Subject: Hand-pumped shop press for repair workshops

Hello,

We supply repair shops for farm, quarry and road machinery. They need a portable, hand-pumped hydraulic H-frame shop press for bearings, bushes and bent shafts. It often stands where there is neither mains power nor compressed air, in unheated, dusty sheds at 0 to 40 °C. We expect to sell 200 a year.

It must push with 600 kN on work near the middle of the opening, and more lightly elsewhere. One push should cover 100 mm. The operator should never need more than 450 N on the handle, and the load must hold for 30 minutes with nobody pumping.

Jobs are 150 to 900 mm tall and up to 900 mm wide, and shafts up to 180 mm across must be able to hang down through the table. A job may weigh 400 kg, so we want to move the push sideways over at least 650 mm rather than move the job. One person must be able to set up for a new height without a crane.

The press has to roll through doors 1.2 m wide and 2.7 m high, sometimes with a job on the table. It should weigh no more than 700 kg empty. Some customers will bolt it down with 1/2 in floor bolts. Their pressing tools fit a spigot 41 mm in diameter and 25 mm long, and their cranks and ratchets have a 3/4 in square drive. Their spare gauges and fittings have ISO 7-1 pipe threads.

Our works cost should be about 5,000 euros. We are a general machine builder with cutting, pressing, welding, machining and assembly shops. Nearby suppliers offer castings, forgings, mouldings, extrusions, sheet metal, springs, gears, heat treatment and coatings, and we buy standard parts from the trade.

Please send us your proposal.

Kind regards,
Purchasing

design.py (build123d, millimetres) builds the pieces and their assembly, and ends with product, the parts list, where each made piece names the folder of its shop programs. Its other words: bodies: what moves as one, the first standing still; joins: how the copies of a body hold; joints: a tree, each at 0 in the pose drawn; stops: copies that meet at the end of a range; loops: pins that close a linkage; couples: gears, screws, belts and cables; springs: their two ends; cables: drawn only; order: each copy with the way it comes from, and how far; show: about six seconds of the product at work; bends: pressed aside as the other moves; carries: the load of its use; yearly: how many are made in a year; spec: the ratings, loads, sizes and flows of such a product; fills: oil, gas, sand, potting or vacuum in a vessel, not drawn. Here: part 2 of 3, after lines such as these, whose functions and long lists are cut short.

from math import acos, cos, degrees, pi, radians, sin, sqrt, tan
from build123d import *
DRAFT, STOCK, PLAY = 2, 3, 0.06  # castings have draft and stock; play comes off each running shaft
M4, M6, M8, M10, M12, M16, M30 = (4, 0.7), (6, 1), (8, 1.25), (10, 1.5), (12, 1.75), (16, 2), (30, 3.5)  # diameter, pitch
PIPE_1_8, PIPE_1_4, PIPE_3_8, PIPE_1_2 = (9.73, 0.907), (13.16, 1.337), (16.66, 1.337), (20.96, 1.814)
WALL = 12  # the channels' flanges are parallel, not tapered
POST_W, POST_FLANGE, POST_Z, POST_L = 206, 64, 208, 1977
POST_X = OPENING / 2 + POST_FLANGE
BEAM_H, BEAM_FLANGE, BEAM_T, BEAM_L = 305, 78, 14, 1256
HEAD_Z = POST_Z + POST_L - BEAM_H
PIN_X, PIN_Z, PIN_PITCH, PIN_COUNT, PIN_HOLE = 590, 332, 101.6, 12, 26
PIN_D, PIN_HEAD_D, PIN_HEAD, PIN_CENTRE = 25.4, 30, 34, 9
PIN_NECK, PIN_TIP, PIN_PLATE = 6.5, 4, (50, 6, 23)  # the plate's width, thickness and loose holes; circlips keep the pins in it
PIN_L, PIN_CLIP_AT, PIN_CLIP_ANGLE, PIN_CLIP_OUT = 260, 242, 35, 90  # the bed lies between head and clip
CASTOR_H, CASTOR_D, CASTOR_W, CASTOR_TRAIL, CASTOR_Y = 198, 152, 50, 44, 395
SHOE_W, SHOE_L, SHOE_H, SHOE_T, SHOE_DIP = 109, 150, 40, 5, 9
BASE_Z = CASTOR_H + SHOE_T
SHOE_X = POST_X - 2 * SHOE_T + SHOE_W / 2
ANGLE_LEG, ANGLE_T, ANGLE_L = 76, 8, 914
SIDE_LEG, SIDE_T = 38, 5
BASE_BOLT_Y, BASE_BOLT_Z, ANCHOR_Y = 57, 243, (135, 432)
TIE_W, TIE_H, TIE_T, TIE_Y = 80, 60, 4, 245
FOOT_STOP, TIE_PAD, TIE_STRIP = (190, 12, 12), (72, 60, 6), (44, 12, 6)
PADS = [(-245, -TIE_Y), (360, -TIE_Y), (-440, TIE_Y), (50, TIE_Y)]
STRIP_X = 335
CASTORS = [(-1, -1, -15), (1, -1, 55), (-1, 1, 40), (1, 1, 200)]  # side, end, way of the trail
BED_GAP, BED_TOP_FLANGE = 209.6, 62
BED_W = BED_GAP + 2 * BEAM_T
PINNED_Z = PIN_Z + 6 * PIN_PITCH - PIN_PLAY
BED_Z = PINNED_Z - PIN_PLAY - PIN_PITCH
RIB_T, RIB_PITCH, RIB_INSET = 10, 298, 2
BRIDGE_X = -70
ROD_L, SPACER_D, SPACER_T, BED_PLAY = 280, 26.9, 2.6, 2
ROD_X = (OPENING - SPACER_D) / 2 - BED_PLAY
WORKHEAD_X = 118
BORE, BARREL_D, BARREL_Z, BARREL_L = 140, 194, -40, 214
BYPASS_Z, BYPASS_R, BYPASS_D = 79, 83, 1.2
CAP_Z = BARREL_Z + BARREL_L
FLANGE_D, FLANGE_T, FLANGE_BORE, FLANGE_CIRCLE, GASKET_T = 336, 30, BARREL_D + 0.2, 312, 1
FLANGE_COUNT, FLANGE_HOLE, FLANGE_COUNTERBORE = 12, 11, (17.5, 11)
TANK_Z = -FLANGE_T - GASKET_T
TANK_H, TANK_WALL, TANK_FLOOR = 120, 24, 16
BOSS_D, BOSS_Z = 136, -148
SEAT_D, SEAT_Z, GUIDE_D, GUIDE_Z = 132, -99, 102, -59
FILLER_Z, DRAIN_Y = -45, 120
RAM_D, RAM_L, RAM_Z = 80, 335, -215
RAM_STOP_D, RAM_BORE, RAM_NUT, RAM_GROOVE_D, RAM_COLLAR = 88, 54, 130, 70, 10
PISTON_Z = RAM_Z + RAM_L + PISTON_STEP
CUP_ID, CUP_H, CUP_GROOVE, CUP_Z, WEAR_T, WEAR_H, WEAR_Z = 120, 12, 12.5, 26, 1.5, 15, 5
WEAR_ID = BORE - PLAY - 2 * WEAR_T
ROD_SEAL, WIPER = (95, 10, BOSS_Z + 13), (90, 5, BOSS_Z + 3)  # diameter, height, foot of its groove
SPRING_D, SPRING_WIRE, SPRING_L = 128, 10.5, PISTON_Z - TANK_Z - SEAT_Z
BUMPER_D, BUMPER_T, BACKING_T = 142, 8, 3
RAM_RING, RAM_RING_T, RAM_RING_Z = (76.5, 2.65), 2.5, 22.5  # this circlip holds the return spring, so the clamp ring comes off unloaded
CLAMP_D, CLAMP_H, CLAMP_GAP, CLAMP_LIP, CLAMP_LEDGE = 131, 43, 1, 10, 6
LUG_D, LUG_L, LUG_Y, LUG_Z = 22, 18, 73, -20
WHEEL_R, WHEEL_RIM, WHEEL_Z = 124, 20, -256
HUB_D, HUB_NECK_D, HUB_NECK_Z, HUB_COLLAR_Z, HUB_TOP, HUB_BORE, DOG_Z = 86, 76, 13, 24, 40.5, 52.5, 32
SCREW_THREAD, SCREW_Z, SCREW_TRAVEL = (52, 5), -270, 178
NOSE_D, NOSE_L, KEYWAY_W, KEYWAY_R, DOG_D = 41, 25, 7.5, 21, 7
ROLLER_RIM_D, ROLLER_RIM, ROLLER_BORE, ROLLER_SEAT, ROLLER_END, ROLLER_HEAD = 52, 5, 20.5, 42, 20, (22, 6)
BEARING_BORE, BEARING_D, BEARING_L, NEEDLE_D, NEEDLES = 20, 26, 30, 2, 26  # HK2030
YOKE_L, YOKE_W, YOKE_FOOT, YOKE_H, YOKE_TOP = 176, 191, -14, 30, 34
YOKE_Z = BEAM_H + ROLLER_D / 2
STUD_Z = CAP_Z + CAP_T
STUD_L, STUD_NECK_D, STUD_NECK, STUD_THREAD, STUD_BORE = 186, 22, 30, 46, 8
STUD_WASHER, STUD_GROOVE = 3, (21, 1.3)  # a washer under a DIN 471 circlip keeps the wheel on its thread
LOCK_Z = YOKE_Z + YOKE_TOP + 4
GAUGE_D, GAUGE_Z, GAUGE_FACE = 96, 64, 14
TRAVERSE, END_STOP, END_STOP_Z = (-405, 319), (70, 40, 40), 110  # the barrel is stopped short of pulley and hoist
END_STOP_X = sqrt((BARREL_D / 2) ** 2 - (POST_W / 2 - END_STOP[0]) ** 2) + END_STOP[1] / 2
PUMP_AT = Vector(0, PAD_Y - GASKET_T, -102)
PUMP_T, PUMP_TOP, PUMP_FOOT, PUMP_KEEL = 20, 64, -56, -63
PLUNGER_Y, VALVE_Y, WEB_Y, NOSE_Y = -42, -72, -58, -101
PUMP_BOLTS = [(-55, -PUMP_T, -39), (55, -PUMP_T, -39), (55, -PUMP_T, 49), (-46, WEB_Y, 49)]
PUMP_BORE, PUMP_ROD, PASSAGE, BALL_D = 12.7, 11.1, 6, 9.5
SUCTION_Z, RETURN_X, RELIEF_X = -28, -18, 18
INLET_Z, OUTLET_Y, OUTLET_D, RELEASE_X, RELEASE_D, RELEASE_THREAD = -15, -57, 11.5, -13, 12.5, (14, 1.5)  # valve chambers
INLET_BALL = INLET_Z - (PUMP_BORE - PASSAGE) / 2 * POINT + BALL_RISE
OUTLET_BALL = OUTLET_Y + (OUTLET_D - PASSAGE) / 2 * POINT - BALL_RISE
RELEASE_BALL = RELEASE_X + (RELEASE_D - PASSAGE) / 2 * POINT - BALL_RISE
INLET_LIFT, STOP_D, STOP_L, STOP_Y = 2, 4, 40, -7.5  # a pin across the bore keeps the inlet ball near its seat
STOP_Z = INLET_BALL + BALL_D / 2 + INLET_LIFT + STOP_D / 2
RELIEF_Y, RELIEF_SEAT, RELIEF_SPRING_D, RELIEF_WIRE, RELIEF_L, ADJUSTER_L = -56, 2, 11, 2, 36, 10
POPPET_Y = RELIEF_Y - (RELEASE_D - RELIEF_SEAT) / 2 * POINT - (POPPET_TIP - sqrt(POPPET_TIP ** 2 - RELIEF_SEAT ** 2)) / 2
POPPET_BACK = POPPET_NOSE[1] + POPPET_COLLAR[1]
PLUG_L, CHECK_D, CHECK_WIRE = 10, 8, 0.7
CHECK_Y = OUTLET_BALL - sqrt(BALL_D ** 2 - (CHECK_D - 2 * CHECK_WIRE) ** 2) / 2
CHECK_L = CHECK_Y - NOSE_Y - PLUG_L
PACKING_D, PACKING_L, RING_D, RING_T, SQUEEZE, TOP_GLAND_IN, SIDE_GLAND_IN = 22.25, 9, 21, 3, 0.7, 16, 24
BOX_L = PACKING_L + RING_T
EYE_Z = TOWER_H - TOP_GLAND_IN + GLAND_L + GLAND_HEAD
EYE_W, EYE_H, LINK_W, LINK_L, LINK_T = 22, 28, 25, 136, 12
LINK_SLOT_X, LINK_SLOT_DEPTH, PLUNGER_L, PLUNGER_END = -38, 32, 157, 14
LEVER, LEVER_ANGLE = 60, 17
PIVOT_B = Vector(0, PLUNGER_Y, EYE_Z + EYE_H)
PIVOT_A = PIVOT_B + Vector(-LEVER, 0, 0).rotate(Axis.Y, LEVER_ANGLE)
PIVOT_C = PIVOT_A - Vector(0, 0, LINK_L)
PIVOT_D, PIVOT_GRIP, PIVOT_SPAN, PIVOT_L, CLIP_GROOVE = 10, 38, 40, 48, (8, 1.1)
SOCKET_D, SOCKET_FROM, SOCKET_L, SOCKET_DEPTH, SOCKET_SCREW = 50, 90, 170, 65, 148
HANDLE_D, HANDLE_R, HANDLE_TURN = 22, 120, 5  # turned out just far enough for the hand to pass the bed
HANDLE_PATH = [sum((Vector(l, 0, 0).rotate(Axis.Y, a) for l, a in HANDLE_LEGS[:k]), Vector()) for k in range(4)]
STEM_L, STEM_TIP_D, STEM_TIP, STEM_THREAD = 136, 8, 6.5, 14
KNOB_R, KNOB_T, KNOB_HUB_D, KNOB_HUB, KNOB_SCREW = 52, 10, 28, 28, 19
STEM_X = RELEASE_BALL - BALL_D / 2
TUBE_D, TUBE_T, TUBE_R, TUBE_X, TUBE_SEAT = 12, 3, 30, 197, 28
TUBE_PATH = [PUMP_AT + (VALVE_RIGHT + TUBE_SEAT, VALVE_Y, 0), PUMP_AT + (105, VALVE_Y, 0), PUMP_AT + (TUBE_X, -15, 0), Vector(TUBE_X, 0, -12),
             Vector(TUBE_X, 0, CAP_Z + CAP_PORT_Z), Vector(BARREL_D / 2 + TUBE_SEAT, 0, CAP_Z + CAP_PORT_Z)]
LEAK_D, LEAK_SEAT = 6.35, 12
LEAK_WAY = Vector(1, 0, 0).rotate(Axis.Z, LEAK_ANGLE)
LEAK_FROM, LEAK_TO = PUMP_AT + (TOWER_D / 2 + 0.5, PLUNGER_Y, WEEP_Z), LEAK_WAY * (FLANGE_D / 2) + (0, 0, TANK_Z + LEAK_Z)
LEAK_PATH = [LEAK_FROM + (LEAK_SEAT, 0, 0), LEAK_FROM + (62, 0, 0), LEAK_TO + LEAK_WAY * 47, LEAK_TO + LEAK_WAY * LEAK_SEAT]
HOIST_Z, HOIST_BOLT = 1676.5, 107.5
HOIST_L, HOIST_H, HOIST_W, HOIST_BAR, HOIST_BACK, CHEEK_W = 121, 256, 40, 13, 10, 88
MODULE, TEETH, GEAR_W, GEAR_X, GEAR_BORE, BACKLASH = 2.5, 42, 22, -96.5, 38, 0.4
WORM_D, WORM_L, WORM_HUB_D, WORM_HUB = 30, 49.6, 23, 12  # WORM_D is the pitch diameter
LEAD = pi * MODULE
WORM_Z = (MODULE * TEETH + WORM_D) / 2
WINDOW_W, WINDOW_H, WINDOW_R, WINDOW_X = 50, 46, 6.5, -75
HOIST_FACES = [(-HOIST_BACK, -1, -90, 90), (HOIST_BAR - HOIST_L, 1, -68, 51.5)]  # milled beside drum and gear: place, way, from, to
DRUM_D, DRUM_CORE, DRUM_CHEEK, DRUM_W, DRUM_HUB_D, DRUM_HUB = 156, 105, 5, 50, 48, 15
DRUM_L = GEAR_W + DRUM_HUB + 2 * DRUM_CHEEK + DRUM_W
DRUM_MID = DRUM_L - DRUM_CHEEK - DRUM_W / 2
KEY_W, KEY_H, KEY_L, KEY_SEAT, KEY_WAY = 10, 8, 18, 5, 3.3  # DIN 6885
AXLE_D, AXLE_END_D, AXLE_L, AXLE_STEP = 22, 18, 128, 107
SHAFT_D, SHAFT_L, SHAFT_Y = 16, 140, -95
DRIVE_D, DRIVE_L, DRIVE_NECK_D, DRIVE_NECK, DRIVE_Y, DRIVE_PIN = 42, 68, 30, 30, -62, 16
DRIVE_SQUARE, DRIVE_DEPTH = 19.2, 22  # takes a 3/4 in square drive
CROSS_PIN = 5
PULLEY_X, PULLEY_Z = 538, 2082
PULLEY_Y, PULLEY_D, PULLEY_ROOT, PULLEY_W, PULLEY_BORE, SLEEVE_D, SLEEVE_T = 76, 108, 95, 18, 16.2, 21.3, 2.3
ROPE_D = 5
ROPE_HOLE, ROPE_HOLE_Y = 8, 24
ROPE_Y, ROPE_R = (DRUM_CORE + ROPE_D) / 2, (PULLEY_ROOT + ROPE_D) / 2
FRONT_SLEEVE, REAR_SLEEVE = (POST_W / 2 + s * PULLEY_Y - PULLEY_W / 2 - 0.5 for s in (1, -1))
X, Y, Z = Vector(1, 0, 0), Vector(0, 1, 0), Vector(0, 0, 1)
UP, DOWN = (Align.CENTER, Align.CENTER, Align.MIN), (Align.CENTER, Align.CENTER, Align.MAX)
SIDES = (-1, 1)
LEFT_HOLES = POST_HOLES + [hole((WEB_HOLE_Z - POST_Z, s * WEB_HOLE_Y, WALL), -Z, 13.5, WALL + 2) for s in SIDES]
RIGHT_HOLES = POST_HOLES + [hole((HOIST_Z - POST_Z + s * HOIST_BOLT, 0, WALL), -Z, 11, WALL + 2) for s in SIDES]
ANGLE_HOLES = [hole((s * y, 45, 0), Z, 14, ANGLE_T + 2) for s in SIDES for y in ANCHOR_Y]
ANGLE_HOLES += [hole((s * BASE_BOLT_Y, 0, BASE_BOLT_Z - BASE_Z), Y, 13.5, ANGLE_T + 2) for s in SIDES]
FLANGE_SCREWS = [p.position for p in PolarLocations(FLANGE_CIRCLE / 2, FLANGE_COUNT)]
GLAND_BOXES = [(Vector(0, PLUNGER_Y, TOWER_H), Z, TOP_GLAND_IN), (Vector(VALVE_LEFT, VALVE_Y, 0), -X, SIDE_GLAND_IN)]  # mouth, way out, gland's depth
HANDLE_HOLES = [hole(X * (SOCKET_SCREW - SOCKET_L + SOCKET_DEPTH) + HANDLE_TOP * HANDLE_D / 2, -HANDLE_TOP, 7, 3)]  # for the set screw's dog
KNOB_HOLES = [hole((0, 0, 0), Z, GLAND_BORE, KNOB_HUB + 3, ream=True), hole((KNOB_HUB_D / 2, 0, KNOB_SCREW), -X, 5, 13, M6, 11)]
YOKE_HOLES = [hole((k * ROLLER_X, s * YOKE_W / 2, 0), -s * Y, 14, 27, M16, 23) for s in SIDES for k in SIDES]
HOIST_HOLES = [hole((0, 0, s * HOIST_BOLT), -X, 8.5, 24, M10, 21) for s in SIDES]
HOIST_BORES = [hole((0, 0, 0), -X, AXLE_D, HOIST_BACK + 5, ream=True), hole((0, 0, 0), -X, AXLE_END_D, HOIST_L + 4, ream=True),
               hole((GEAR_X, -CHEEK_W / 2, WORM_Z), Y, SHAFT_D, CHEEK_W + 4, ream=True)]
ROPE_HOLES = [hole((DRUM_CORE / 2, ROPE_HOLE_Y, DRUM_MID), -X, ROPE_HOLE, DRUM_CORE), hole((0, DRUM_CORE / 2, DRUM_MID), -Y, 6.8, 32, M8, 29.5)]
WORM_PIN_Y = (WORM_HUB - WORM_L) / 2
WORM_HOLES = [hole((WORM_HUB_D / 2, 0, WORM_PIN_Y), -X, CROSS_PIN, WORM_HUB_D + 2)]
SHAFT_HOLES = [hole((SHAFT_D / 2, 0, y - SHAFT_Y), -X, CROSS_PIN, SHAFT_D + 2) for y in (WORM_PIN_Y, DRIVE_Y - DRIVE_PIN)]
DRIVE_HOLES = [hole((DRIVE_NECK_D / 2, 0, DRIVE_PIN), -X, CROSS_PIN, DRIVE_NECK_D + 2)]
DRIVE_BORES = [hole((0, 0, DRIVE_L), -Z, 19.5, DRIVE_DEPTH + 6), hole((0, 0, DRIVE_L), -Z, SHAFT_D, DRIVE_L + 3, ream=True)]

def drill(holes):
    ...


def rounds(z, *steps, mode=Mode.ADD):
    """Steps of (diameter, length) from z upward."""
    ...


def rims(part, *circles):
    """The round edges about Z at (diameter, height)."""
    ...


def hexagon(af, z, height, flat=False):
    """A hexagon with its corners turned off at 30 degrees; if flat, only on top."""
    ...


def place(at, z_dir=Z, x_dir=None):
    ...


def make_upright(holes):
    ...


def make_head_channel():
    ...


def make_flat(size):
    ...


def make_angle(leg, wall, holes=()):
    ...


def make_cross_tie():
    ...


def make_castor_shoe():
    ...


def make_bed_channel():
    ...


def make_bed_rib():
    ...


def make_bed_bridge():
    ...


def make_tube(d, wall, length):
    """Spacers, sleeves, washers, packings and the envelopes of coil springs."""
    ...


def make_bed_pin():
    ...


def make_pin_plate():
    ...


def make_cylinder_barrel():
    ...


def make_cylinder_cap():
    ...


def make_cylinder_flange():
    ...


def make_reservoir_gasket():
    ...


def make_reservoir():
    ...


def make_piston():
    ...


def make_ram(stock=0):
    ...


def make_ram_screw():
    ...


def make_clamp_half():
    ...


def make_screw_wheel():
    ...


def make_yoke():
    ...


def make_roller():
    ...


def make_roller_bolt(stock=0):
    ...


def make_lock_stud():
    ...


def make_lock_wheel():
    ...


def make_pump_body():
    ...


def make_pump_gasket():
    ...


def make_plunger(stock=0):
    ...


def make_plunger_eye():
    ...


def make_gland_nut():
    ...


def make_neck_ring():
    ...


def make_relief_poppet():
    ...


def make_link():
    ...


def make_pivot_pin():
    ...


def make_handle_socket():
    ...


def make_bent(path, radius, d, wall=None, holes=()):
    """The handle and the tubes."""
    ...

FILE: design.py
def make_release_rod(stock=0):
    d = PUMP_ROD + 2 * stock
    with BuildPart() as rod:
        rounds(0, (STEM_TIP_D, STEM_TIP), (RELEASE_THREAD[0], STEM_THREAD), (d, STEM_L - STEM_TIP - STEM_THREAD))
        chamfer(rims(rod, (RELEASE_THREAD[0], STEM_TIP)), 1)
        chamfer(rims(rod, (d, STEM_L)), 1 + stock)
    return rod.part


def knob_casting():
    with BuildPart() as knob:
        with BuildSketch() as star:
            Circle(KNOB_R)
            with PolarLocations(KNOB_R + 6, 5, 36):
                Circle(28, mode=Mode.SUBTRACT)
            fillet(star.vertices(), 4)
        extrude(amount=KNOB_T, taper=DRAFT)
        Cone(KNOB_HUB_D / 2 + 0.5, KNOB_HUB_D / 2 - 0.5, KNOB_HUB, align=UP)
        fillet(knob.edges().filter_by_position(Axis.Z, KNOB_T - 0.01, KNOB_T + 0.01).sort_by_distance((0, 0, KNOB_T))[0], 4)
    return knob.part


def make_release_knob():
    with BuildPart() as knob:
        add(knob_casting())
        drill(KNOB_HOLES)
    return knob.part


# Hoist
def hoist_casting():
    with BuildPart() as frame:
        with BuildSketch(Plane.XZ) as loop:
            Polygon((4, -HOIST_H / 2), (4, HOIST_H / 2), (-HOIST_L, 86), (-HOIST_L, -86), align=None)
            fillet(loop.vertices().group_by(Axis.X)[0], 24)
        extrude(amount=HOIST_W / 2, both=True, taper=DRAFT)
        with BuildSketch(Plane.XZ) as opening:
            half = [(-HOIST_BACK - STOCK, 94), (-52, 94), (HOIST_BAR + STOCK - HOIST_L, 76)]
            Polygon(*half, *[(x, -z) for x, z in half[::-1]], align=None)
            fillet(opening.vertices(), 10)
        extrude(amount=HOIST_W / 2, both=True, taper=-DRAFT, mode=Mode.SUBTRACT)
        with BuildSketch(Plane.XZ) as cheeks:  # the worm's bearings
            Polygon((-HOIST_L - 1, 28), (HOIST_BAR - HOIST_L - 1, 28), (HOIST_BAR - HOIST_L - 1, 52), (WINDOW_X - 1, 52), (WINDOW_X - 1, 102), (-HOIST_L - 1, 98), align=None)
            fillet(cheeks.vertices(), 6)
        extrude(amount=CHEEK_W / 2, both=True, taper=DRAFT)
        fillet(frame.edges(Select.NEW).filter_by(lambda e: e.center().X > WINDOW_X - 3), 3)
    return frame.part


def make_hoist_frame():
    with BuildPart() as frame:
        add(hoist_casting())
        split(bisect_by=Plane.YZ, keep=Keep.BOTTOM)
        with BuildSketch(Plane.YZ.offset(WINDOW_X)):
            with Locations((0, WORM_Z)):
                RectangleRounded(WINDOW_W, WINDOW_H, WINDOW_R)
        extrude(amount=-HOIST_L, mode=Mode.SUBTRACT)
        with BuildSketch(Plane.XZ):
            for x, way, low, high in HOIST_FACES:
                with Locations((x + way * 10, (low + high) / 2)):
                    RectangleRounded(20, high - low, WINDOW_R)
        extrude(amount=HOIST_W / 2 + 1, both=True, mode=Mode.SUBTRACT)
        drill(HOIST_HOLES + HOIST_BORES)
    return frame.part


def drum_casting():
    hub, core, rim, cheek = DRUM_HUB_D / 2, DRUM_CORE / 2, DRUM_D / 2, GEAR_W + DRUM_HUB
    near, far = cheek + DRUM_CHEEK, DRUM_L - DRUM_CHEEK
    with BuildPart() as drum:
        with BuildSketch(Plane.XZ) as half:
            Polygon((0, -STOCK), (hub - 0.5, -STOCK), (hub + 0.5, cheek), (rim - 0.2, cheek), (rim, near), (core, near), (core, far), (rim, far),
                    (rim, DRUM_L + STOCK), (0, DRUM_L + STOCK), align=None)
            fillet(half.vertices().filter_by(lambda v: 0 < v.X < rim and v.Y > 0), 3)
        revolve()
    return drum.part


def make_drum():
    with BuildPart() as drum:
        add(drum_casting())
        rounds(GEAR_W, (2 * DRUM_D, DRUM_L - GEAR_W), mode=Mode.INTERSECT)
        rounds(0, (GEAR_BORE + 0.05, GEAR_W))
        chamfer(rims(drum, (GEAR_BORE + 0.05, 0)), 1)
        Hole(AXLE_D / 2)
        with BuildSketch(Plane.XZ.offset(KEY_SEAT - GEAR_BORE / 2)):
            with Locations((0, GEAR_W / 2)):
                SlotOverall(KEY_L, KEY_W, rotation=90)
        extrude(amount=-KEY_H, mode=Mode.SUBTRACT)
        drill(ROPE_HOLES)  # a set screw clamps the middle of the rope
    return drum.part


def make_worm_gear():
    pitch = MODULE * TEETH / 2
    base, root, tip = pitch * cos(radians(20)), pitch - 1.2 * MODULE, pitch + MODULE

    def flank(r, side, k):
        roll = acos(base / r)
        half = (LEAD / 2 - BACKLASH) / (2 * pitch) + tan(radians(20)) - radians(20) - tan(roll) + roll
        return Vector(r, 0).rotate(Axis.Z, degrees(side * half) + k * 360 / TEETH - twist / 2)

    twist = degrees(GEAR_W * MODULE / WORM_D / pitch)
    with BuildPart() as gear:
        with BuildSketch() as teeth:
            with BuildLine():
                for k in range(TEETH):
                    for side in SIDES:
                        ThreePointArc(*[flank(r, side, k) for r in (root + 0.5, pitch, tip)])
                    RadiusArc(flank(tip, 1, k), flank(tip, -1, k), tip)
                    ThreePointArc(flank(root + 0.5, 1, k), (flank(root, 1, k) + flank(root, -1, k + 1)) / 2, flank(root + 0.5, -1, k + 1))
            make_face()
        add(Solid.extrude_linear_with_rotation(teeth.face(), (0, 0, 0), (0, 0, GEAR_W), twist))
        Hole(GEAR_BORE / 2)
        Box(GEAR_BORE / 2 + KEY_WAY, KEY_W, GEAR_W, align=(Align.MIN, Align.CENTER, Align.MIN), mode=Mode.SUBTRACT)
    return gear.part


def worm_blank():
    with BuildPart() as worm:
        rounds(-WORM_L / 2, (WORM_HUB_D, WORM_HUB), (WORM_D + 2 * MODULE, WORM_L - WORM_HUB))
        Hole(SHAFT_D / 2)
    return worm.part


def make_worm():
    root, over = WORM_D / 2 - 1.25 * MODULE, WORM_D / 2 + 1.2 * MODULE
    half = [(r, LEAD / 4 + (r - WORM_D / 2) * tan(radians(20))) for r in (root, over)]
    with BuildPart() as groove:
        with BuildSketch(Plane.XZ):
            Polygon(*half, *[(r, -z) for r, z in half[::-1]], align=None)
        sweep(path=Edge.make_helix(LEAD, LEAD, WORM_D / 2), is_frenet=True)
    with BuildPart() as worm:
        add(worm_blank())
        for k in range(-2, 4):
            add(Pos(0, 0, (k - 0.25) * LEAD) * groove.part, mode=Mode.SUBTRACT)
        drill(WORM_HOLES)
    return worm.part


def make_worm_shaft():
    d = SHAFT_D - PLAY
    with BuildPart() as shaft:
        rounds(0, (d, SHAFT_L))
        chamfer(rims(shaft, (d, 0), (d, SHAFT_L)), 1)
        drill(SHAFT_HOLES)
    return shaft.part


def make_drum_axle():
    with BuildPart() as axle:
        rounds(0, (AXLE_D - PLAY, AXLE_STEP), (AXLE_END_D - PLAY, AXLE_L - AXLE_STEP))  # shut in between its shoulder and the upright
        chamfer(rims(axle, (AXLE_END_D - PLAY, AXLE_L)), 1.5)
    return axle.part


def make_drive_socket():
    with BuildPart() as socket:
        rounds(0, (DRIVE_NECK_D, DRIVE_NECK), (DRIVE_D, DRIVE_L - DRIVE_NECK))
        chamfer(rims(socket, (DRIVE_D, DRIVE_NECK)), 5)
        chamfer(rims(socket, (DRIVE_D, DRIVE_L), (DRIVE_NECK_D, 0)), 1.5)
        drill(DRIVE_BORES + DRIVE_HOLES)
        with Locations((0, 0, DRIVE_L)):
            Box(DRIVE_SQUARE, DRIVE_SQUARE, DRIVE_DEPTH, align=DOWN, mode=Mode.SUBTRACT)
    return socket.part


def make_pulley():
    with BuildPart() as pulley:
        rounds(-PULLEY_W / 2, (PULLEY_D, PULLEY_W))
        with BuildSketch(Plane.XZ):
            with Locations((PULLEY_D / 2, 0)):
                SlotOverall(PULLEY_D - PULLEY_ROOT, ROPE_D + 1)
        revolve(mode=Mode.SUBTRACT)
        Hole(PULLEY_BORE / 2)
    return pulley.part


# Bought parts
HEX = {8: (13, 5.3, 6.8), 10: (16, 6.4, 8.4), 12: (18, 7.5, 10.8), 16: (24, 10, 14.8), 20: (30, 12.5, 18)}  # across flats, head, nut


def make_bolt(d, length):
    with BuildPart() as bolt:
        add(hexagon(HEX[d][0], 0, HEX[d][1]))
        rounds(-length, (d, length))
    return bolt.part


def make_nut(d, *collar):
    with BuildPart() as nut:
        add(hexagon(HEX[d][0], 0, HEX[d][2]))
        rounds(HEX[d][2], *collar)
        Hole(d / 2)
    return nut.part


def make_socket_screw(z, key, *steps):
    """Cap screws, set screws and flush plugs."""
    with BuildPart() as screw:
        rounds(z, *steps)
        with BuildSketch(screw.faces().sort_by(Axis.Z)[-1]):
            RegularPolygon(key / 2, 6, major_radius=False)
        extrude(amount=-0.75 * key, mode=Mode.SUBTRACT)
    return screw.part


def make_square_head(z, square, *steps):
    """Pipe plugs and the handle's set screw."""
    with BuildPart() as plug:
        rounds(z, *steps)
        with Locations((0, 0, z + sum(length for _, length in steps))):
            Box(square, square, 8, align=UP)
    return plug.part


def make_relief_screw():
    with BuildPart() as screw:
        with BuildSketch():
            Circle(RELEASE_THREAD[0] / 2)
            RegularPolygon(3, 6, major_radius=False, mode=Mode.SUBTRACT)  # the oil leaves through the key's socket
        extrude(amount=ADJUSTER_L)
    return screw.part


def make_breather():
    with BuildPart() as plug:
        add(make_square_head(-10, 14, (PIPE_1_2[0], 13)))
        Hole(1)
    return plug.part


def make_rod(z, d, length, bevel):
    """Tie rods and the ball's stop pin."""
    with BuildPart() as rod:
        rounds(z, (d, length))
        chamfer(rod.edges().filter_by(GeomType.CIRCLE), bevel)
    return rod.part


def make_bearing_cup():
    with BuildPart() as cup:
        rounds(0, (BEARING_D, BEARING_L))
        fillet(cup.edges().filter_by(GeomType.CIRCLE), 0.8)
        rounds(1, (BEARING_BORE + 2 * NEEDLE_D, BEARING_L - 2), mode=Mode.SUBTRACT)
        Hole(BEARING_BORE / 2 + 0.4)
    return cup.part


def make_bearing_needles():
    middle = (BEARING_BORE + NEEDLE_D) / 2
    with BuildPart() as needles:
        rounds(1.1, (2 * middle + 1, BEARING_L - 2.2))  # the cage
        Hole(middle - 0.4)
        with PolarLocations(middle, NEEDLES):
            rounds(1.7, (NEEDLE_D - 0.02, BEARING_L - 3.4))
    return needles.part


def make_ball():
    with BuildPart() as ball:
        Sphere(BALL_D / 2)
    return ball.part


def make_e_clip():
    with BuildPart() as clip:
        with BuildSketch():
            Circle(8)
            Circle(4, mode=Mode.SUBTRACT)
            Rectangle(8, 6.5, align=(Align.MIN, Align.CENTER), mode=Mode.SUBTRACT)
        extrude(amount=1)
    return clip.part


def make_circlip(groove=STUD_GROOVE[0], size=1, thick=1.2):
    r = groove / 2
    with BuildPart() as ring:
        with BuildSketch():
            with Locations((0, 0.6 * size)):
                Circle(r + 2.2 * size)
            with Locations([(s * 3.6 * size, -r - 1.5 * size) for s in SIDES]):
                Circle(2.2 * size)
                Circle(size, mode=Mode.SUBTRACT)
            Circle(r, mode=Mode.SUBTRACT)
            Rectangle(3.2 * size, 2 * r, align=(Align.CENTER, Align.MAX), mode=Mode.SUBTRACT)
        extrude(amount=thick)
    return ring.part


def make_r_clip():
    d, length = 4, 84
    grip, loop, bend, y = (PIN_D + d) / 2 + 0.05, 2.4 * d, 2 * d, 3.2 * d
    x = sqrt((grip + bend) ** 2 - y ** 2)
    back = -x - sqrt((bend + loop) ** 2 - (y - loop) ** 2)
    f, g, tip = loop / (loop + bend), grip / (grip + bend), length + back - loop - d / 2
    with BuildPart() as clip:
        with BuildLine():
            Line((tip, 0), (back, 0))
            a = TangentArc((back, 0), (back + f * (-x - back), loop + f * (y - loop)), tangent=(-1, 0))
            b = TangentArc(a @ 1, (-g * x, g * y), tangent=a % 1)
            c = TangentArc(b @ 1, (g * x, g * y), tangent=b % 1)
            TangentArc(c @ 1, (x + 0.77 * bend, y - 0.64 * bend), tangent=c % 1)
        with BuildSketch(Plane((tip, 0, 0), z_dir=-X)):
            Circle(d / 2)
        sweep()
    return clip.part


def make_spring_pin(length):
    with BuildPart() as pin:
        Cylinder(CROSS_PIN / 2, length)
        Hole(CROSS_PIN / 2 - 1)
        Box(0.6, CROSS_PIN, length, align=(Align.CENTER, Align.MAX, Align.CENTER), mode=Mode.SUBTRACT)
    return pin.part


def make_key():
    with BuildPart() as key:
        with BuildSketch():
            SlotOverall(KEY_L, KEY_W)
        extrude(amount=KEY_H)
    return key.part


def make_u_cup(seat, running, h):
    r, w = seat / 2, (running - seat) / 2
    section = [(0.5, 0.55), (0.3, 1), (0, 1), (0, 0), (1, 0), (1, 0.25), (1.13, 0.4), (1.13, 0.85), (0.95, 1), (0.7, 1)]  # the lip is squeezed on the running face
    with BuildPart() as seal:
        with BuildSketch(Plane.XZ):
            Polygon(*[(r + a * w, b * h) for a, b in section], align=None)
        revolve()
    return seal.part


def make_wear_ring():
    with BuildPart() as ring:
        add(make_tube(WEAR_ID + 2 * WEAR_T, WEAR_T, WEAR_H))
        Box(BORE, 4, WEAR_H, align=(Align.MIN, Align.CENTER, Align.MIN), mode=Mode.SUBTRACT)
    return ring.part


def make_plunger_cup():
    with BuildPart() as cup:
        rounds(-7, (PUMP_BORE + SQUEEZE, 7))
        rounds(-7, (9.3, 5), (M4[0], 2), mode=Mode.SUBTRACT)
    return cup.part


def make_tube_fitting(thread, length, af, tube, seat, nut):
    with BuildPart() as fitting:
        rounds(-length, (thread[0], length + seat + nut * 0.7))
        add(hexagon(af, 2, seat / 4))
        add(hexagon(af + 2, seat - nut * 0.3, nut * 0.7))
        rounds(-length, (tube / 2, length + seat), (tube, nut), mode=Mode.SUBTRACT)
    return fitting.part


def make_filler_elbow():
    with BuildPart() as elbow:
        Sphere(15)
        rounds(0, (30, 28))
        with Locations(Rot(90, 0, 0)):
            rounds(0, (PIPE_1_2[0], 42))
            rounds(0, (13, 42), mode=Mode.SUBTRACT)
        rounds(-7, (17, 21), (PIPE_1_2[0], 14), mode=Mode.SUBTRACT)
    return elbow.part


def make_gauge_case():
    with BuildPart() as case:
        rounds(-12, (PIPE_1_4[0], 12))
        Box(16, 16, GAUGE_Z, align=UP)
        rounds(-12, (3, 14), mode=Mode.SUBTRACT)
        with Locations(place((0, 0, GAUGE_Z), -Y)):
            rounds(-16, (GAUGE_D - 2, GAUGE_FACE + 16), (GAUGE_D, 6))
            rounds(GAUGE_FACE, (GAUGE_D - 7, 6), mode=Mode.SUBTRACT)
    return case.part


def make_gauge_dial():
    with BuildPart() as dial:
        with BuildSketch():
            Circle(GAUGE_D / 2 - 3.6)
            with PolarLocations(GAUGE_D * 0.39, 15, -45, 270, endpoint=True):
                Rectangle(7, 0.8, mode=Mode.SUBTRACT)
        extrude(amount=0.5)
    return dial.part


def make_gauge_pointer():
    with BuildPart() as pointer:
        with BuildSketch(Plane.XY.offset(0.7)):
            Circle(4)
            Polygon((-2, -12), (2, -12), (0.4, 36), (-0.4, 36), align=None, rotation=135)
        extrude(amount=0.5)
    return pointer.part


def make_rope_clip():
    span = ROPE_D + 6
    with BuildPart() as clip:
        with BuildLine():
            Line((22, span / 2), (-ROPE_D / 2, span / 2))
            CenterArc((-ROPE_D / 2, 0), span / 2, 90, 180)
            Line((-ROPE_D / 2, -span / 2), (22, -span / 2))
        with BuildSketch(Plane((22, span / 2, 0), z_dir=X)):
            Circle(2.5)
        sweep()
        with BuildSketch(Plane.YZ.offset(ROPE_D)):  # saddle
            SlotOverall(25, 13)
        extrude(amount=7)
        with Locations([place((12, s * span / 2, 0), X, Z) for s in SIDES]):
            add(hexagon(8, 0, 4.5))
    return clip.part


def make_castor_plate():
    with BuildPart() as plate:
        with BuildSketch():
            RectangleRounded(78, 110, 10)
        extrude(amount=-6)
        rounds(-14, (74, 8))
    return plate.part


CASTOR_AXLE = Vector(CASTOR_TRAIL, 0, CASTOR_D / 2 - CASTOR_H)


def make_castor_fork():
    inside = CASTOR_W / 2 + 5
    with BuildPart() as fork:
        rounds(-34, (96, 19.8))
        fillet(rims(fork, (96, -14.2)), 6)
        with BuildSketch(Plane.XZ):
            Polygon((-38, -26), (CASTOR_AXLE.X - 12, CASTOR_AXLE.Z - 13), (CASTOR_AXLE.X + 18, CASTOR_AXLE.Z), (CASTOR_TRAIL + 14, -26), align=None)
            with Locations((CASTOR_AXLE.X, CASTOR_AXLE.Z)):
                Circle(18)
        extrude(amount=inside + 6, both=True)
        with Locations((0, 0, -34)):
            Box(CASTOR_H, 2 * inside, CASTOR_H, align=DOWN, mode=Mode.SUBTRACT)
        with Locations([place(CASTOR_AXLE, s * Y) for s in SIDES]):
            rounds(0, (15, inside))
            add(hexagon(19, inside + 6, 9))
    return fork.part


def make_castor_wheel():
    with BuildPart() as wheel:
        Cylinder(CASTOR_D / 2, CASTOR_W)
        fillet(wheel.edges().filter_by(GeomType.CIRCLE), 4)
        Hole(CASTOR_D / 2 - 10)
        with PolarLocations(0, 3):
            Box(CASTOR_D - 12, 8, CASTOR_W - 14)
        Cylinder(20, CASTOR_W + 9)
        Hole(7.6)
    return wheel.part


# Places of the units
WORKHEAD = Pos(WORKHEAD_X, 0, HEAD_Z)
PUMP = WORKHEAD * Pos(PUMP_AT)
SOCKET = PUMP * Pos(PIVOT_A) * Rot(0, LEVER_ANGLE, 0)
STEM = PUMP * place((STEM_X, VALVE_Y, 0), -X, -Z)
POPPET = PUMP * place((RELIEF_X, POPPET_Y, 0), Y)
KNOB = STEM * place((0, 0, STEM_L), -Z, X) * Rot(0, 0, -20)
PIVOTS = [PUMP * place(p, -Y, -Z) for p in (PIVOT_A, PIVOT_B, (PIVOT_C.X, (WEB_Y - PUMP_T) / 2, PIVOT_C.Z))]
GLANDS = [PUMP * place(mouth - out * depth, out, Y.cross(out)) for mouth, out, depth in GLAND_BOXES]
CLAMPS = [WORKHEAD * Pos(0, 0, RAM_Z + RAM_COLLAR + CLAMP_LIP) * Rot(0, 0, a) for a in (0, 180)]
ROLLERS = [WORKHEAD * place(h["at"] + Z * YOKE_Z, -h["along"]) for h in YOKE_HOLES]
BEARINGS = [p * Pos(0, 0, 0.5 + ROLLER_SEAT - BEARING_L) for p in ROLLERS]
GAUGE = WORKHEAD * Pos(0, 0, STUD_Z + STUD_L) * Rot(0, 0, 25)
DIAL = GAUGE * place((0, -GAUGE_FACE, GAUGE_Z), -Y, X)
HOIST = Pos(POST_X - WALL, 0, HOIST_Z)
DRUM = HOIST * place((GEAR_X - GEAR_W / 2, 0, 0), X, Y)
WORM = HOIST * place((GEAR_X, 0, WORM_Z), Y, X)
PULLEYS = [place((s * PULLEY_X, 0, PULLEY_Z), Y) for s in SIDES]
RIBS = [place(((k - 1.5) * RIB_PITCH - s * RIB_T / 2, s * BED_W / 2, BED_Z), s * X, s * Y) for s in SIDES for k in range(4)]
BED_PINS = [place((s * PIN_X, -BED_W / 2, PINNED_Z - k * PIN_PITCH), Y, -s * X) * Rot(0, 0, -s * PIN_CLIP_ANGLE) for s in SIDES for k in range(3)]
PIN_PLATES = [place((s * PIN_X, -BED_W / 2 - PIN_HEAD - PIN_PLATE[1] / 2, PINNED_Z - PIN_PITCH), -s * Y, Z) for s in SIDES]  # turned over on the right, as the flats there are mirrored
CLIPS = [p * Pos(0, 0, PIN_CLIP_AT) * Rot(180 if k else 0, 0, 0) for k, p in enumerate(BED_PINS[1::3])]  # on the middle pins, whose plates hold the others; each bow hangs below its pin
RODS = [place((s * ROD_X, 0, BED_Z + k * PIN_PITCH), Y, Z) for s in SIDES for k in SIDES]
BASE_BOLTS = [place((s * (POST_X + ANGLE_T), k * BASE_BOLT_Y, BASE_BOLT_Z), s * X) for s in SIDES for k in SIDES]
SHOES = [Pos(s * SHOE_X, k * CASTOR_Y, CASTOR_H) for s, k, _ in CASTORS]
FORKS = [shoe * Rot(0, 0, way) for shoe, (_, _, way) in zip(SHOES, CASTORS)]
CLIP_Z = BED_Z + PIN_PITCH + 105

if __name__ == "__main__":
    head, bed, rib, tie, shoe = make_head_channel(), make_bed_channel(), make_bed_rib(), make_cross_tie(), make_castor_shoe()
    angle, fork, wheel, ball = make_angle(ANGLE_LEG, ANGLE_T, ANGLE_HOLES), make_castor_fork(), make_castor_wheel(), make_ball()
    flush_plug, needles = make_socket_screw(-7, 4.8, (PIPE_1_8[0], 7)), make_bearing_needles()
    assembly = Compound(children=[
        place((-POST_X, 0, POST_Z), X, Z) * make_upright(LEFT_HOLES),  # Left upright-1
        place((POST_X, 0, POST_Z), -X, Z) * make_upright(RIGHT_HOLES),  # Right upright-1
        *[place((0, s * POST_W / 2, HEAD_Z + BEAM_H / 2), s * Y, -s * X) * head for s in SIDES],  # Head channel
        *[place((x + s * END_STOP_X, (POST_W - END_STOP[0]) / 2, HEAD_Z + END_STOP_Z), Z, Y) * make_flat(END_STOP) for s, x in zip(SIDES, TRAVERSE)],  # End stop
        *[place((s * (POST_X + FOOT_STOP[1] / 2), 0, BASE_Z + ANGLE_LEG + FOOT_STOP[2] / 2), Z, Y) * make_flat(FOOT_STOP) for s in SIDES],  # Foot stop
        *[place((s * POST_X, 0, BASE_Z), Z, -s * Y) * angle for s in SIDES],  # Base angle
        place((SHOE_X + SHOE_W / 2 - SHOE_T - 0.5, 0, BASE_Z + ANGLE_T), Z, Y) * make_angle(SIDE_LEG, SIDE_T),  # Side angle-1
        *[Pos(0, s * TIE_Y, POST_Z + TIE_H / 2) * tie for s in SIDES],  # Cross tie
        *[Pos(x, y, POST_Z - TIE_PAD[2] / 2) * make_flat(TIE_PAD) for x, y in PADS],  # Tie pad
        place((STRIP_X, TIE_Y - TIE_W / 2 - TIE_STRIP[2] / 2, POST_Z + TIE_H / 2), Y, Z) * make_flat(TIE_STRIP),  # Tie strip-1
        *[p * make_bolt(12, 35) for p in BASE_BOLTS],  # Base bolt
        *[p * Pos(0, 0, -ANGLE_T - WALL - HEX[12][2]) * make_nut(12) for p in BASE_BOLTS],  # Base nut
        *[p * shoe for p in SHOES],  # Castor shoe
        *[p * make_castor_plate() for p in SHOES],  # Castor plate
        *[p * fork for p in FORKS],  # Castor fork
        *[p * place(CASTOR_AXLE, Y, X) * wheel for p in FORKS],  # Castor wheel

        *[place((0, s * BED_GAP / 2, BED_Z), s * Y, -s * X) * bed for s in SIDES],  # Bed channel
        *[p * rib for p in RIBS],  # Bed rib
        place((BRIDGE_X, 0, BED_Z), X, Y) * make_bed_bridge(),  # Bed bridge-1
        *[p * Pos(0, 0, -BED_GAP / 2) * make_tube(SPACER_D, SPACER_T, BED_GAP) for p in RODS],  # Bed spacer
        *[p * Pos(0, 0, ROD_L / 2) * make_rod(-ROD_L, 20, ROD_L, 0.6) for p in RODS],  # Tie rod
        *[p * Rot(a, 0, 0) * Pos(0, 0, BED_W / 2) * make_nut(20) for a in (180, 0) for p in RODS],  # Tie nut
        *[p * make_bed_pin() for p in BED_PINS],  # Bed pin
        *[p * make_pin_plate() for p in PIN_PLATES],  # Pin plate
        *[p * Pos(0, 0, 0.05 - PIN_HEAD - PIN_NECK - STUD_GROOVE[1]) * Rot(0, 0, 90) * make_circlip() for p in BED_PINS],  # Pin circlip
        *[p * make_r_clip() for p in CLIPS],  # Safety clip

        WORKHEAD * make_cylinder_flange(),  # Cylinder flange-1
        WORKHEAD * Pos(0, 0, BARREL_Z) * make_cylinder_barrel(),  # Cylinder barrel-1
        WORKHEAD * Pos(0, 0, CAP_Z) * make_cylinder_cap(),  # Cylinder cap-1
        WORKHEAD * place((BARREL_D / 2, 0, BARREL_Z + BYPASS_Z), X) * flush_plug,  # Flush plug-1
        WORKHEAD * place((0, DRAIN_Y, TANK_Z - TANK_H), -Z) * flush_plug,  # Flush plug-2
        WORKHEAD * Pos(0, 0, TANK_Z) * make_reservoir_gasket(),  # Reservoir gasket-1
        WORKHEAD * Pos(0, 0, TANK_Z) * make_reservoir(),  # Reservoir-1
        *[WORKHEAD * Pos(p - Z * FLANGE_COUNTERBORE[1]) * make_socket_screw(-35, 8, (10, 35), (16, 10)) for p in FLANGE_SCREWS],  # Flange screw
        WORKHEAD * Pos(0, FLANGE_D / 2 + 27, TANK_Z + FILLER_Z) * make_filler_elbow(),  # Filler elbow-1
        WORKHEAD * Pos(0, FLANGE_D / 2 + 27, TANK_Z + FILLER_Z + 28) * make_breather(),  # Breather plug-1
        WORKHEAD * Pos(0, 0, TANK_Z + ROD_SEAL[2]) * make_u_cup(ROD_SEAL[0] + 0.3, RAM_D - 0.1, ROD_SEAL[1]),  # Rod seal-1
        WORKHEAD * place((0, 0, TANK_Z + WIPER[2] + WIPER[1]), -Z) * make_u_cup(WIPER[0] + 0.3, RAM_D - 0.1, WIPER[1]),  # Wiper-1
        WORKHEAD * Pos(0, 0, PISTON_Z) * make_piston(),  # Piston-1
        WORKHEAD * Pos(0, 0, PISTON_Z + WEAR_Z) * make_wear_ring(),  # Wear ring-1
        WORKHEAD * Pos(0, 0, PISTON_Z + CUP_Z) * make_u_cup(CUP_ID, BORE, CUP_H),  # Piston seal-1
        WORKHEAD * Pos(0, 0, RAM_Z) * make_ram(),  # Ram-1
        WORKHEAD * Pos(0, 0, TANK_Z + SEAT_Z) * make_tube(SPRING_D, SPRING_WIRE, SPRING_L),  # Return spring-1
        WORKHEAD * Pos(0, 0, TANK_Z + BOSS_Z - BUMPER_T) * make_tube(BUMPER_D, (BUMPER_D - RAM_D) / 2, BUMPER_T),  # Bumper-1
        WORKHEAD * Pos(0, 0, RAM_Z + RAM_RING_Z + RAM_RING_T) * make_tube(BUMPER_D, (BUMPER_D - RAM_D - 1) / 2, BACKING_T),  # Bumper plate-1
        WORKHEAD * Pos(0, 0, RAM_Z + RAM_RING_Z) * make_circlip(RAM_RING[0], 2, RAM_RING_T),  # Ram circlip-1
        *[p * make_clamp_half() for p in CLAMPS],  # Clamp half
        *[p * place((LUG_L, -LUG_Y, LUG_Z), X, Z) * make_bolt(8, 45) for p in CLAMPS],  # Clamp bolt
        *[p * place((-LUG_L, -LUG_Y, LUG_Z), -X, Z) * make_nut(8) for p in CLAMPS],  # Clamp nut
        WORKHEAD * Pos(0, 0, WHEEL_Z) * make_screw_wheel(),  # Screw handwheel-1
        WORKHEAD * place((0, KEYWAY_R + 0.5, WHEEL_Z + DOG_Z), Y) * make_socket_screw(0, 5, (DOG_D, 5), (M10[0], 15)),  # Dog screw-1
        WORKHEAD * Pos(0, 0, SCREW_Z) * make_ram_screw(),  # Ram screw-1

        WORKHEAD * Pos(0, 0, STUD_Z) * make_lock_stud(),  # Lock stud-1
        WORKHEAD * Pos(0, 0, YOKE_Z) * make_yoke(),  # Yoke-1
        *[p * Pos(0, 0, 0.5) * make_roller() for p in ROLLERS],  # Roller
        *[p * make_bearing_cup() for p in BEARINGS],  # Bearing cup
        *[p * needles for p in BEARINGS],  # Bearing needles
        *[p * make_roller_bolt() for p in ROLLERS],  # Roller bolt
        WORKHEAD * Pos(0, 0, YOKE_Z + YOKE_TOP) * make_tube(56, 12.5, 4),  # Thrust washer-1
        WORKHEAD * Pos(0, 0, LOCK_Z) * make_lock_wheel(),  # Lock handwheel-1
        WORKHEAD * Pos(0, 0, STUD_Z + STUD_L - STUD_NECK) * make_tube(39, 8, STUD_WASHER),  # Stop washer-1
        WORKHEAD * Pos(0, 0, STUD_Z + STUD_L - STUD_NECK + STUD_WASHER + 0.05) * make_circlip(),  # Stud circlip-1
        GAUGE * make_gauge_case(),  # Gauge case-1
        DIAL * make_gauge_dial(),  # Gauge dial-1
        DIAL * make_gauge_pointer(),  # Gauge pointer-1

        PUMP * make_pump_body(),  # Pump body-1
        PUMP * place((0, GASKET_T, 0), -Y, X) * make_pump_gasket(),  # Pump gasket-1
        *[PUMP * place(p, -Y) * make_bolt(12, 35) for p in PUMP_BOLTS[:3]],  # Pump bolt
        PUMP * place(PUMP_BOLTS[3], -Y) * make_bolt(12, 75),  # Long pump bolt-1

        *[PUMP * Pos(p) * ball for p in ((0, PLUNGER_Y, INLET_BALL), (0, OUTLET_BALL, 0), (RELEASE_BALL, VALVE_Y, 0))],  # Valve ball
        PUMP * place((0, CHECK_Y, 0), -Y) * make_tube(CHECK_D, CHECK_WIRE, CHECK_L),  # Check spring-1
        PUMP * place((0, NOSE_Y, 0), -Y, (1, 0, 1)) * make_square_head(-PLUG_L, 10, (PIPE_3_8[0], PLUG_L + 2)),  # Valve plug-1
        PUMP * place((0, STOP_Y, STOP_Z), -Y) * make_rod(0, STOP_D, STOP_L, 0.4),  # Ball stop-1
        PUMP * place((0, 0, STOP_Z), Y) * flush_plug,  # Flush plug-3
        POPPET * make_relief_poppet(),  # Relief poppet-1
        POPPET * Pos(0, 0, POPPET_BACK) * make_tube(RELIEF_SPRING_D, RELIEF_WIRE, RELIEF_L),  # Relief spring-1
        POPPET * Pos(0, 0, POPPET_BACK + RELIEF_L) * make_relief_screw(),  # Relief screw-1
        PUMP * Pos(0, PLUNGER_Y, EYE_Z) * make_plunger(),  # Plunger-1
        PUMP * Pos(0, PLUNGER_Y, EYE_Z - PLUNGER_L) * make_plunger_cup(),  # Plunger cup-1
        PUMP * Pos(0, PLUNGER_Y, EYE_Z - PLUNGER_L - 2.8) * make_tube(9, 2.35, 0.8),  # Cup washer-1
        PUMP * place((0, PLUNGER_Y, EYE_Z - PLUNGER_L - 2.8), -Z) * make_socket_screw(-10, 3, (4, 10), (7, 4)),  # Cup screw-1
        PUMP * place((0, PLUNGER_Y + LINK_T / 2, EYE_Z), -Y, X) * make_plunger_eye(),  # Plunger eye-1
        *[p * Pos(0, 0, -BOX_L) * make_neck_ring() for p in GLANDS],  # Neck ring
        *[p * Pos(0, 0, -PACKING_L) * make_tube(PACKING_D + SQUEEZE, (PACKING_D - PUMP_ROD) / 2 + SQUEEZE, PACKING_L) for p in GLANDS],  # Packing
        *[p * make_gland_nut() for p in GLANDS],  # Gland nut
        PUMP * place(PIVOT_C + Y * (LINK_T / 2), -Y, X) * make_link(),  # Link-1
        SOCKET * make_handle_socket(),  # Handle socket-1
        *[p * make_pivot_pin() for p in PIVOTS],  # Pivot pin
        *[p * Pos(0, 0, s * (PIVOT_SPAN + CLIP_GROOVE[1]) / 2 - 0.5) * make_e_clip() for p in PIVOTS for s in SIDES],  # Pivot clip
        SOCKET * Pos(SOCKET_L - SOCKET_DEPTH, 0, 0) * Rot(-HANDLE_TURN, 0, 0) * make_bent(HANDLE_PATH, HANDLE_R, HANDLE_D, holes=HANDLE_HOLES),  # Handle-1
        SOCKET * Pos(SOCKET_SCREW, 0, HANDLE_D / 2 + 22) * make_square_head(-25, 10, (6.9, 5), (M10[0], 20)),  # Handle screw-1
        STEM * make_release_rod(),  # Release rod-1
        KNOB * make_release_knob(),  # Release knob-1
        KNOB * place((PUMP_ROD / 2 + 12, 0, KNOB_SCREW), X) * make_socket_screw(-12, 3, (6, 12)),  # Knob screw-1
        WORKHEAD * make_bent(TUBE_PATH, TUBE_R, TUBE_D, TUBE_T),  # Pressure tube-1
        *[WORKHEAD * place(p - X * TUBE_SEAT, X) * make_tube_fitting(PIPE_3_8, 11, 20, TUBE_D, TUBE_SEAT, 32) for p in (TUBE_PATH[0], TUBE_PATH[-1])],  # Pressure fitting
        WORKHEAD * make_bent(LEAK_PATH, 18, LEAK_D, 1),  # Drain tube-1
        *[WORKHEAD * place(p, way) * make_tube_fitting(PIPE_1_8, 7.5, 11, LEAK_D, LEAK_SEAT, 18) for p, way in ((LEAK_FROM, X), (LEAK_TO, LEAK_WAY))],  # Drain fitting

        HOIST * make_hoist_frame(),  # Hoist frame-1
        *[HOIST * place((WALL, 0, s * HOIST_BOLT), X) * make_bolt(10, 30) for s in SIDES],  # Hoist bolt
        HOIST * place((-0.6, 0, 0), -X) * make_drum_axle(),  # Drum axle-1
        DRUM * make_drum(),  # Drum-1
        DRUM * place((0, ROPE_HOLE_Y - ROPE_HOLE / 2 + ROPE_D + 25, DRUM_MID), Y) * make_socket_screw(-25, 4, (8, 25)),  # Rope screw-1
        DRUM * Rot(0, 0, 90) * make_worm_gear(),  # Worm gear-1
        DRUM * place((0, GEAR_BORE / 2 - KEY_SEAT, GEAR_W / 2), Y, Z) * make_key(),  # Gear key-1
        WORM * make_worm(),  # Worm-1
        WORM * Pos(0, 0, SHAFT_Y) * make_worm_shaft(),  # Worm shaft-1
        WORM * place((0, 0, WORM_PIN_Y), X) * make_spring_pin(22),  # Worm pin-1
        WORM * place((0, 0, DRIVE_Y), -Z, X) * make_drive_socket(),  # Drive socket-1
        WORM * place((0, 0, DRIVE_Y - DRIVE_PIN), X) * make_spring_pin(28),  # Socket pin-1
        *[p * Pos(0, 0, PULLEY_Y) * make_pulley() for p in PULLEYS],  # Pulley
        *[p * Pos(0, 0, 0.2 - POST_W / 2) * make_tube(SLEEVE_D, SLEEVE_T, FRONT_SLEEVE) for p in PULLEYS],  # Front sleeve
        *[p * Pos(0, 0, POST_W / 2 - 0.2 - REAR_SLEEVE) * make_tube(SLEEVE_D, SLEEVE_T, REAR_SLEEVE) for p in PULLEYS],  # Rear sleeve
        *[p * place((0, 0, -POST_W / 2 - BEAM_T), -Z) * make_bolt(16, 260) for p in PULLEYS],  # Pulley bolt
        *[p * Pos(0, 0, POST_W / 2 + BEAM_T) * make_nut(16, (21, 4.8)) for p in PULLEYS],  # Pulley nut
        *[place((s * ROD_X, -s * ROPE_Y, CLIP_Z), Z, -s * X) * make_rope_clip() for s in SIDES],  # Rope clip
    ])

PAINT, DARK, BRIGHT = "#d2b176 paint", "blackened steel", "bright steel"
S235, S355, C45, ALLOY, FREE, IRON, DUCTILE = ("mild steel S235", "structural steel S355", "steel C45", "alloy steel 42CrMo4",
                                               "free-cutting steel 11SMnPb30", "cast iron", "ductile iron")
MADE = {
    (S355, PAINT): ["Left upright", "Right upright", "Head channel", "Bed channel", "Bed bridge", "End stop", "Cylinder flange", "Cylinder barrel", "Cylinder cap", "Pressure tube"],
    (S235, PAINT): ["Foot stop", "Base angle", "Side angle", "Cross tie", "Tie pad", "Tie strip", "Castor shoe", "Bed rib", "Pin plate", "Bumper plate", "Bed spacer",
                    "Front sleeve", "Rear sleeve", "Link"],
    (IRON, PAINT): ["Yoke", "Lock handwheel", "Clamp half", "Hoist frame", "Pulley"],
    (IRON, "polished steel"): ["Screw handwheel"],
    (IRON, "#ddd0a8 paint"): ["Release knob"],
    (IRON, DARK): ["Drum"],
    ("ductile iron GJS-600", DARK): ["Worm gear"],
    (DUCTILE, PAINT): ["Reservoir", "Pump body", "Handle socket"],
    (ALLOY, DARK): ["Bed pin", "Ram screw"],
    (ALLOY, BRIGHT): ["Ram", "Piston", "Plunger", "Release rod", "Neck ring", "Pivot pin", "Handle", "Relief poppet"],
    (C45, BRIGHT): ["Plunger eye", "Drive socket"],
    (S355, BRIGHT): ["Lock stud"],
    ("case-hardening steel 16MnCr5", PAINT): ["Roller bolt"],
    (C45, DARK): ["Worm", "Worm shaft", "Drum axle"],
    (C45, PAINT): ["Roller"],
    (FREE, DARK): ["Gland nut"],
    ("spring steel", BRIGHT): ["Return spring", "Check spring", "Relief spring"],
    ("rubber NBR", "black rubber"): ["Reservoir gasket", "Pump gasket"],
    ("rubber NBR", "#b0935f rubber"): ["Bumper"],
}


def thread(male, size, start, end):
    start, end = (p if isinstance(p, Vector) else Z * p for p in (start, end))
    return {"male": male, "d": size[0], "pitch": size[1], "from": start, "to": end}


def tapped(holes):
    return [thread(False, h["tap"], h["at"], h["at"] + h["along"] * h["tap_depth"]) for h in holes if h["tap"]]


def bought(name, finish=PAINT, material="steel", *threads, **more):
    return {"bought": name, "finish": finish, "material": material, **({"threads": list(threads)} if threads else {}), **more}


def copies(name, count):
    return [f"{name}-{k + 1}" for k in range(count)]


def joint(name, kind, on, moves, at, axis=None, **more):
    return {"name": name, "type": kind, "on": on, "moves": moves, "at": at.position, "axis": axis or at.z_axis.direction, **more}


def put(names, way=None, travel=None, **more):
    return {"put": [names] if isinstance(names, str) else names, **({"from": way, "travel": travel} if way else {}), **more}
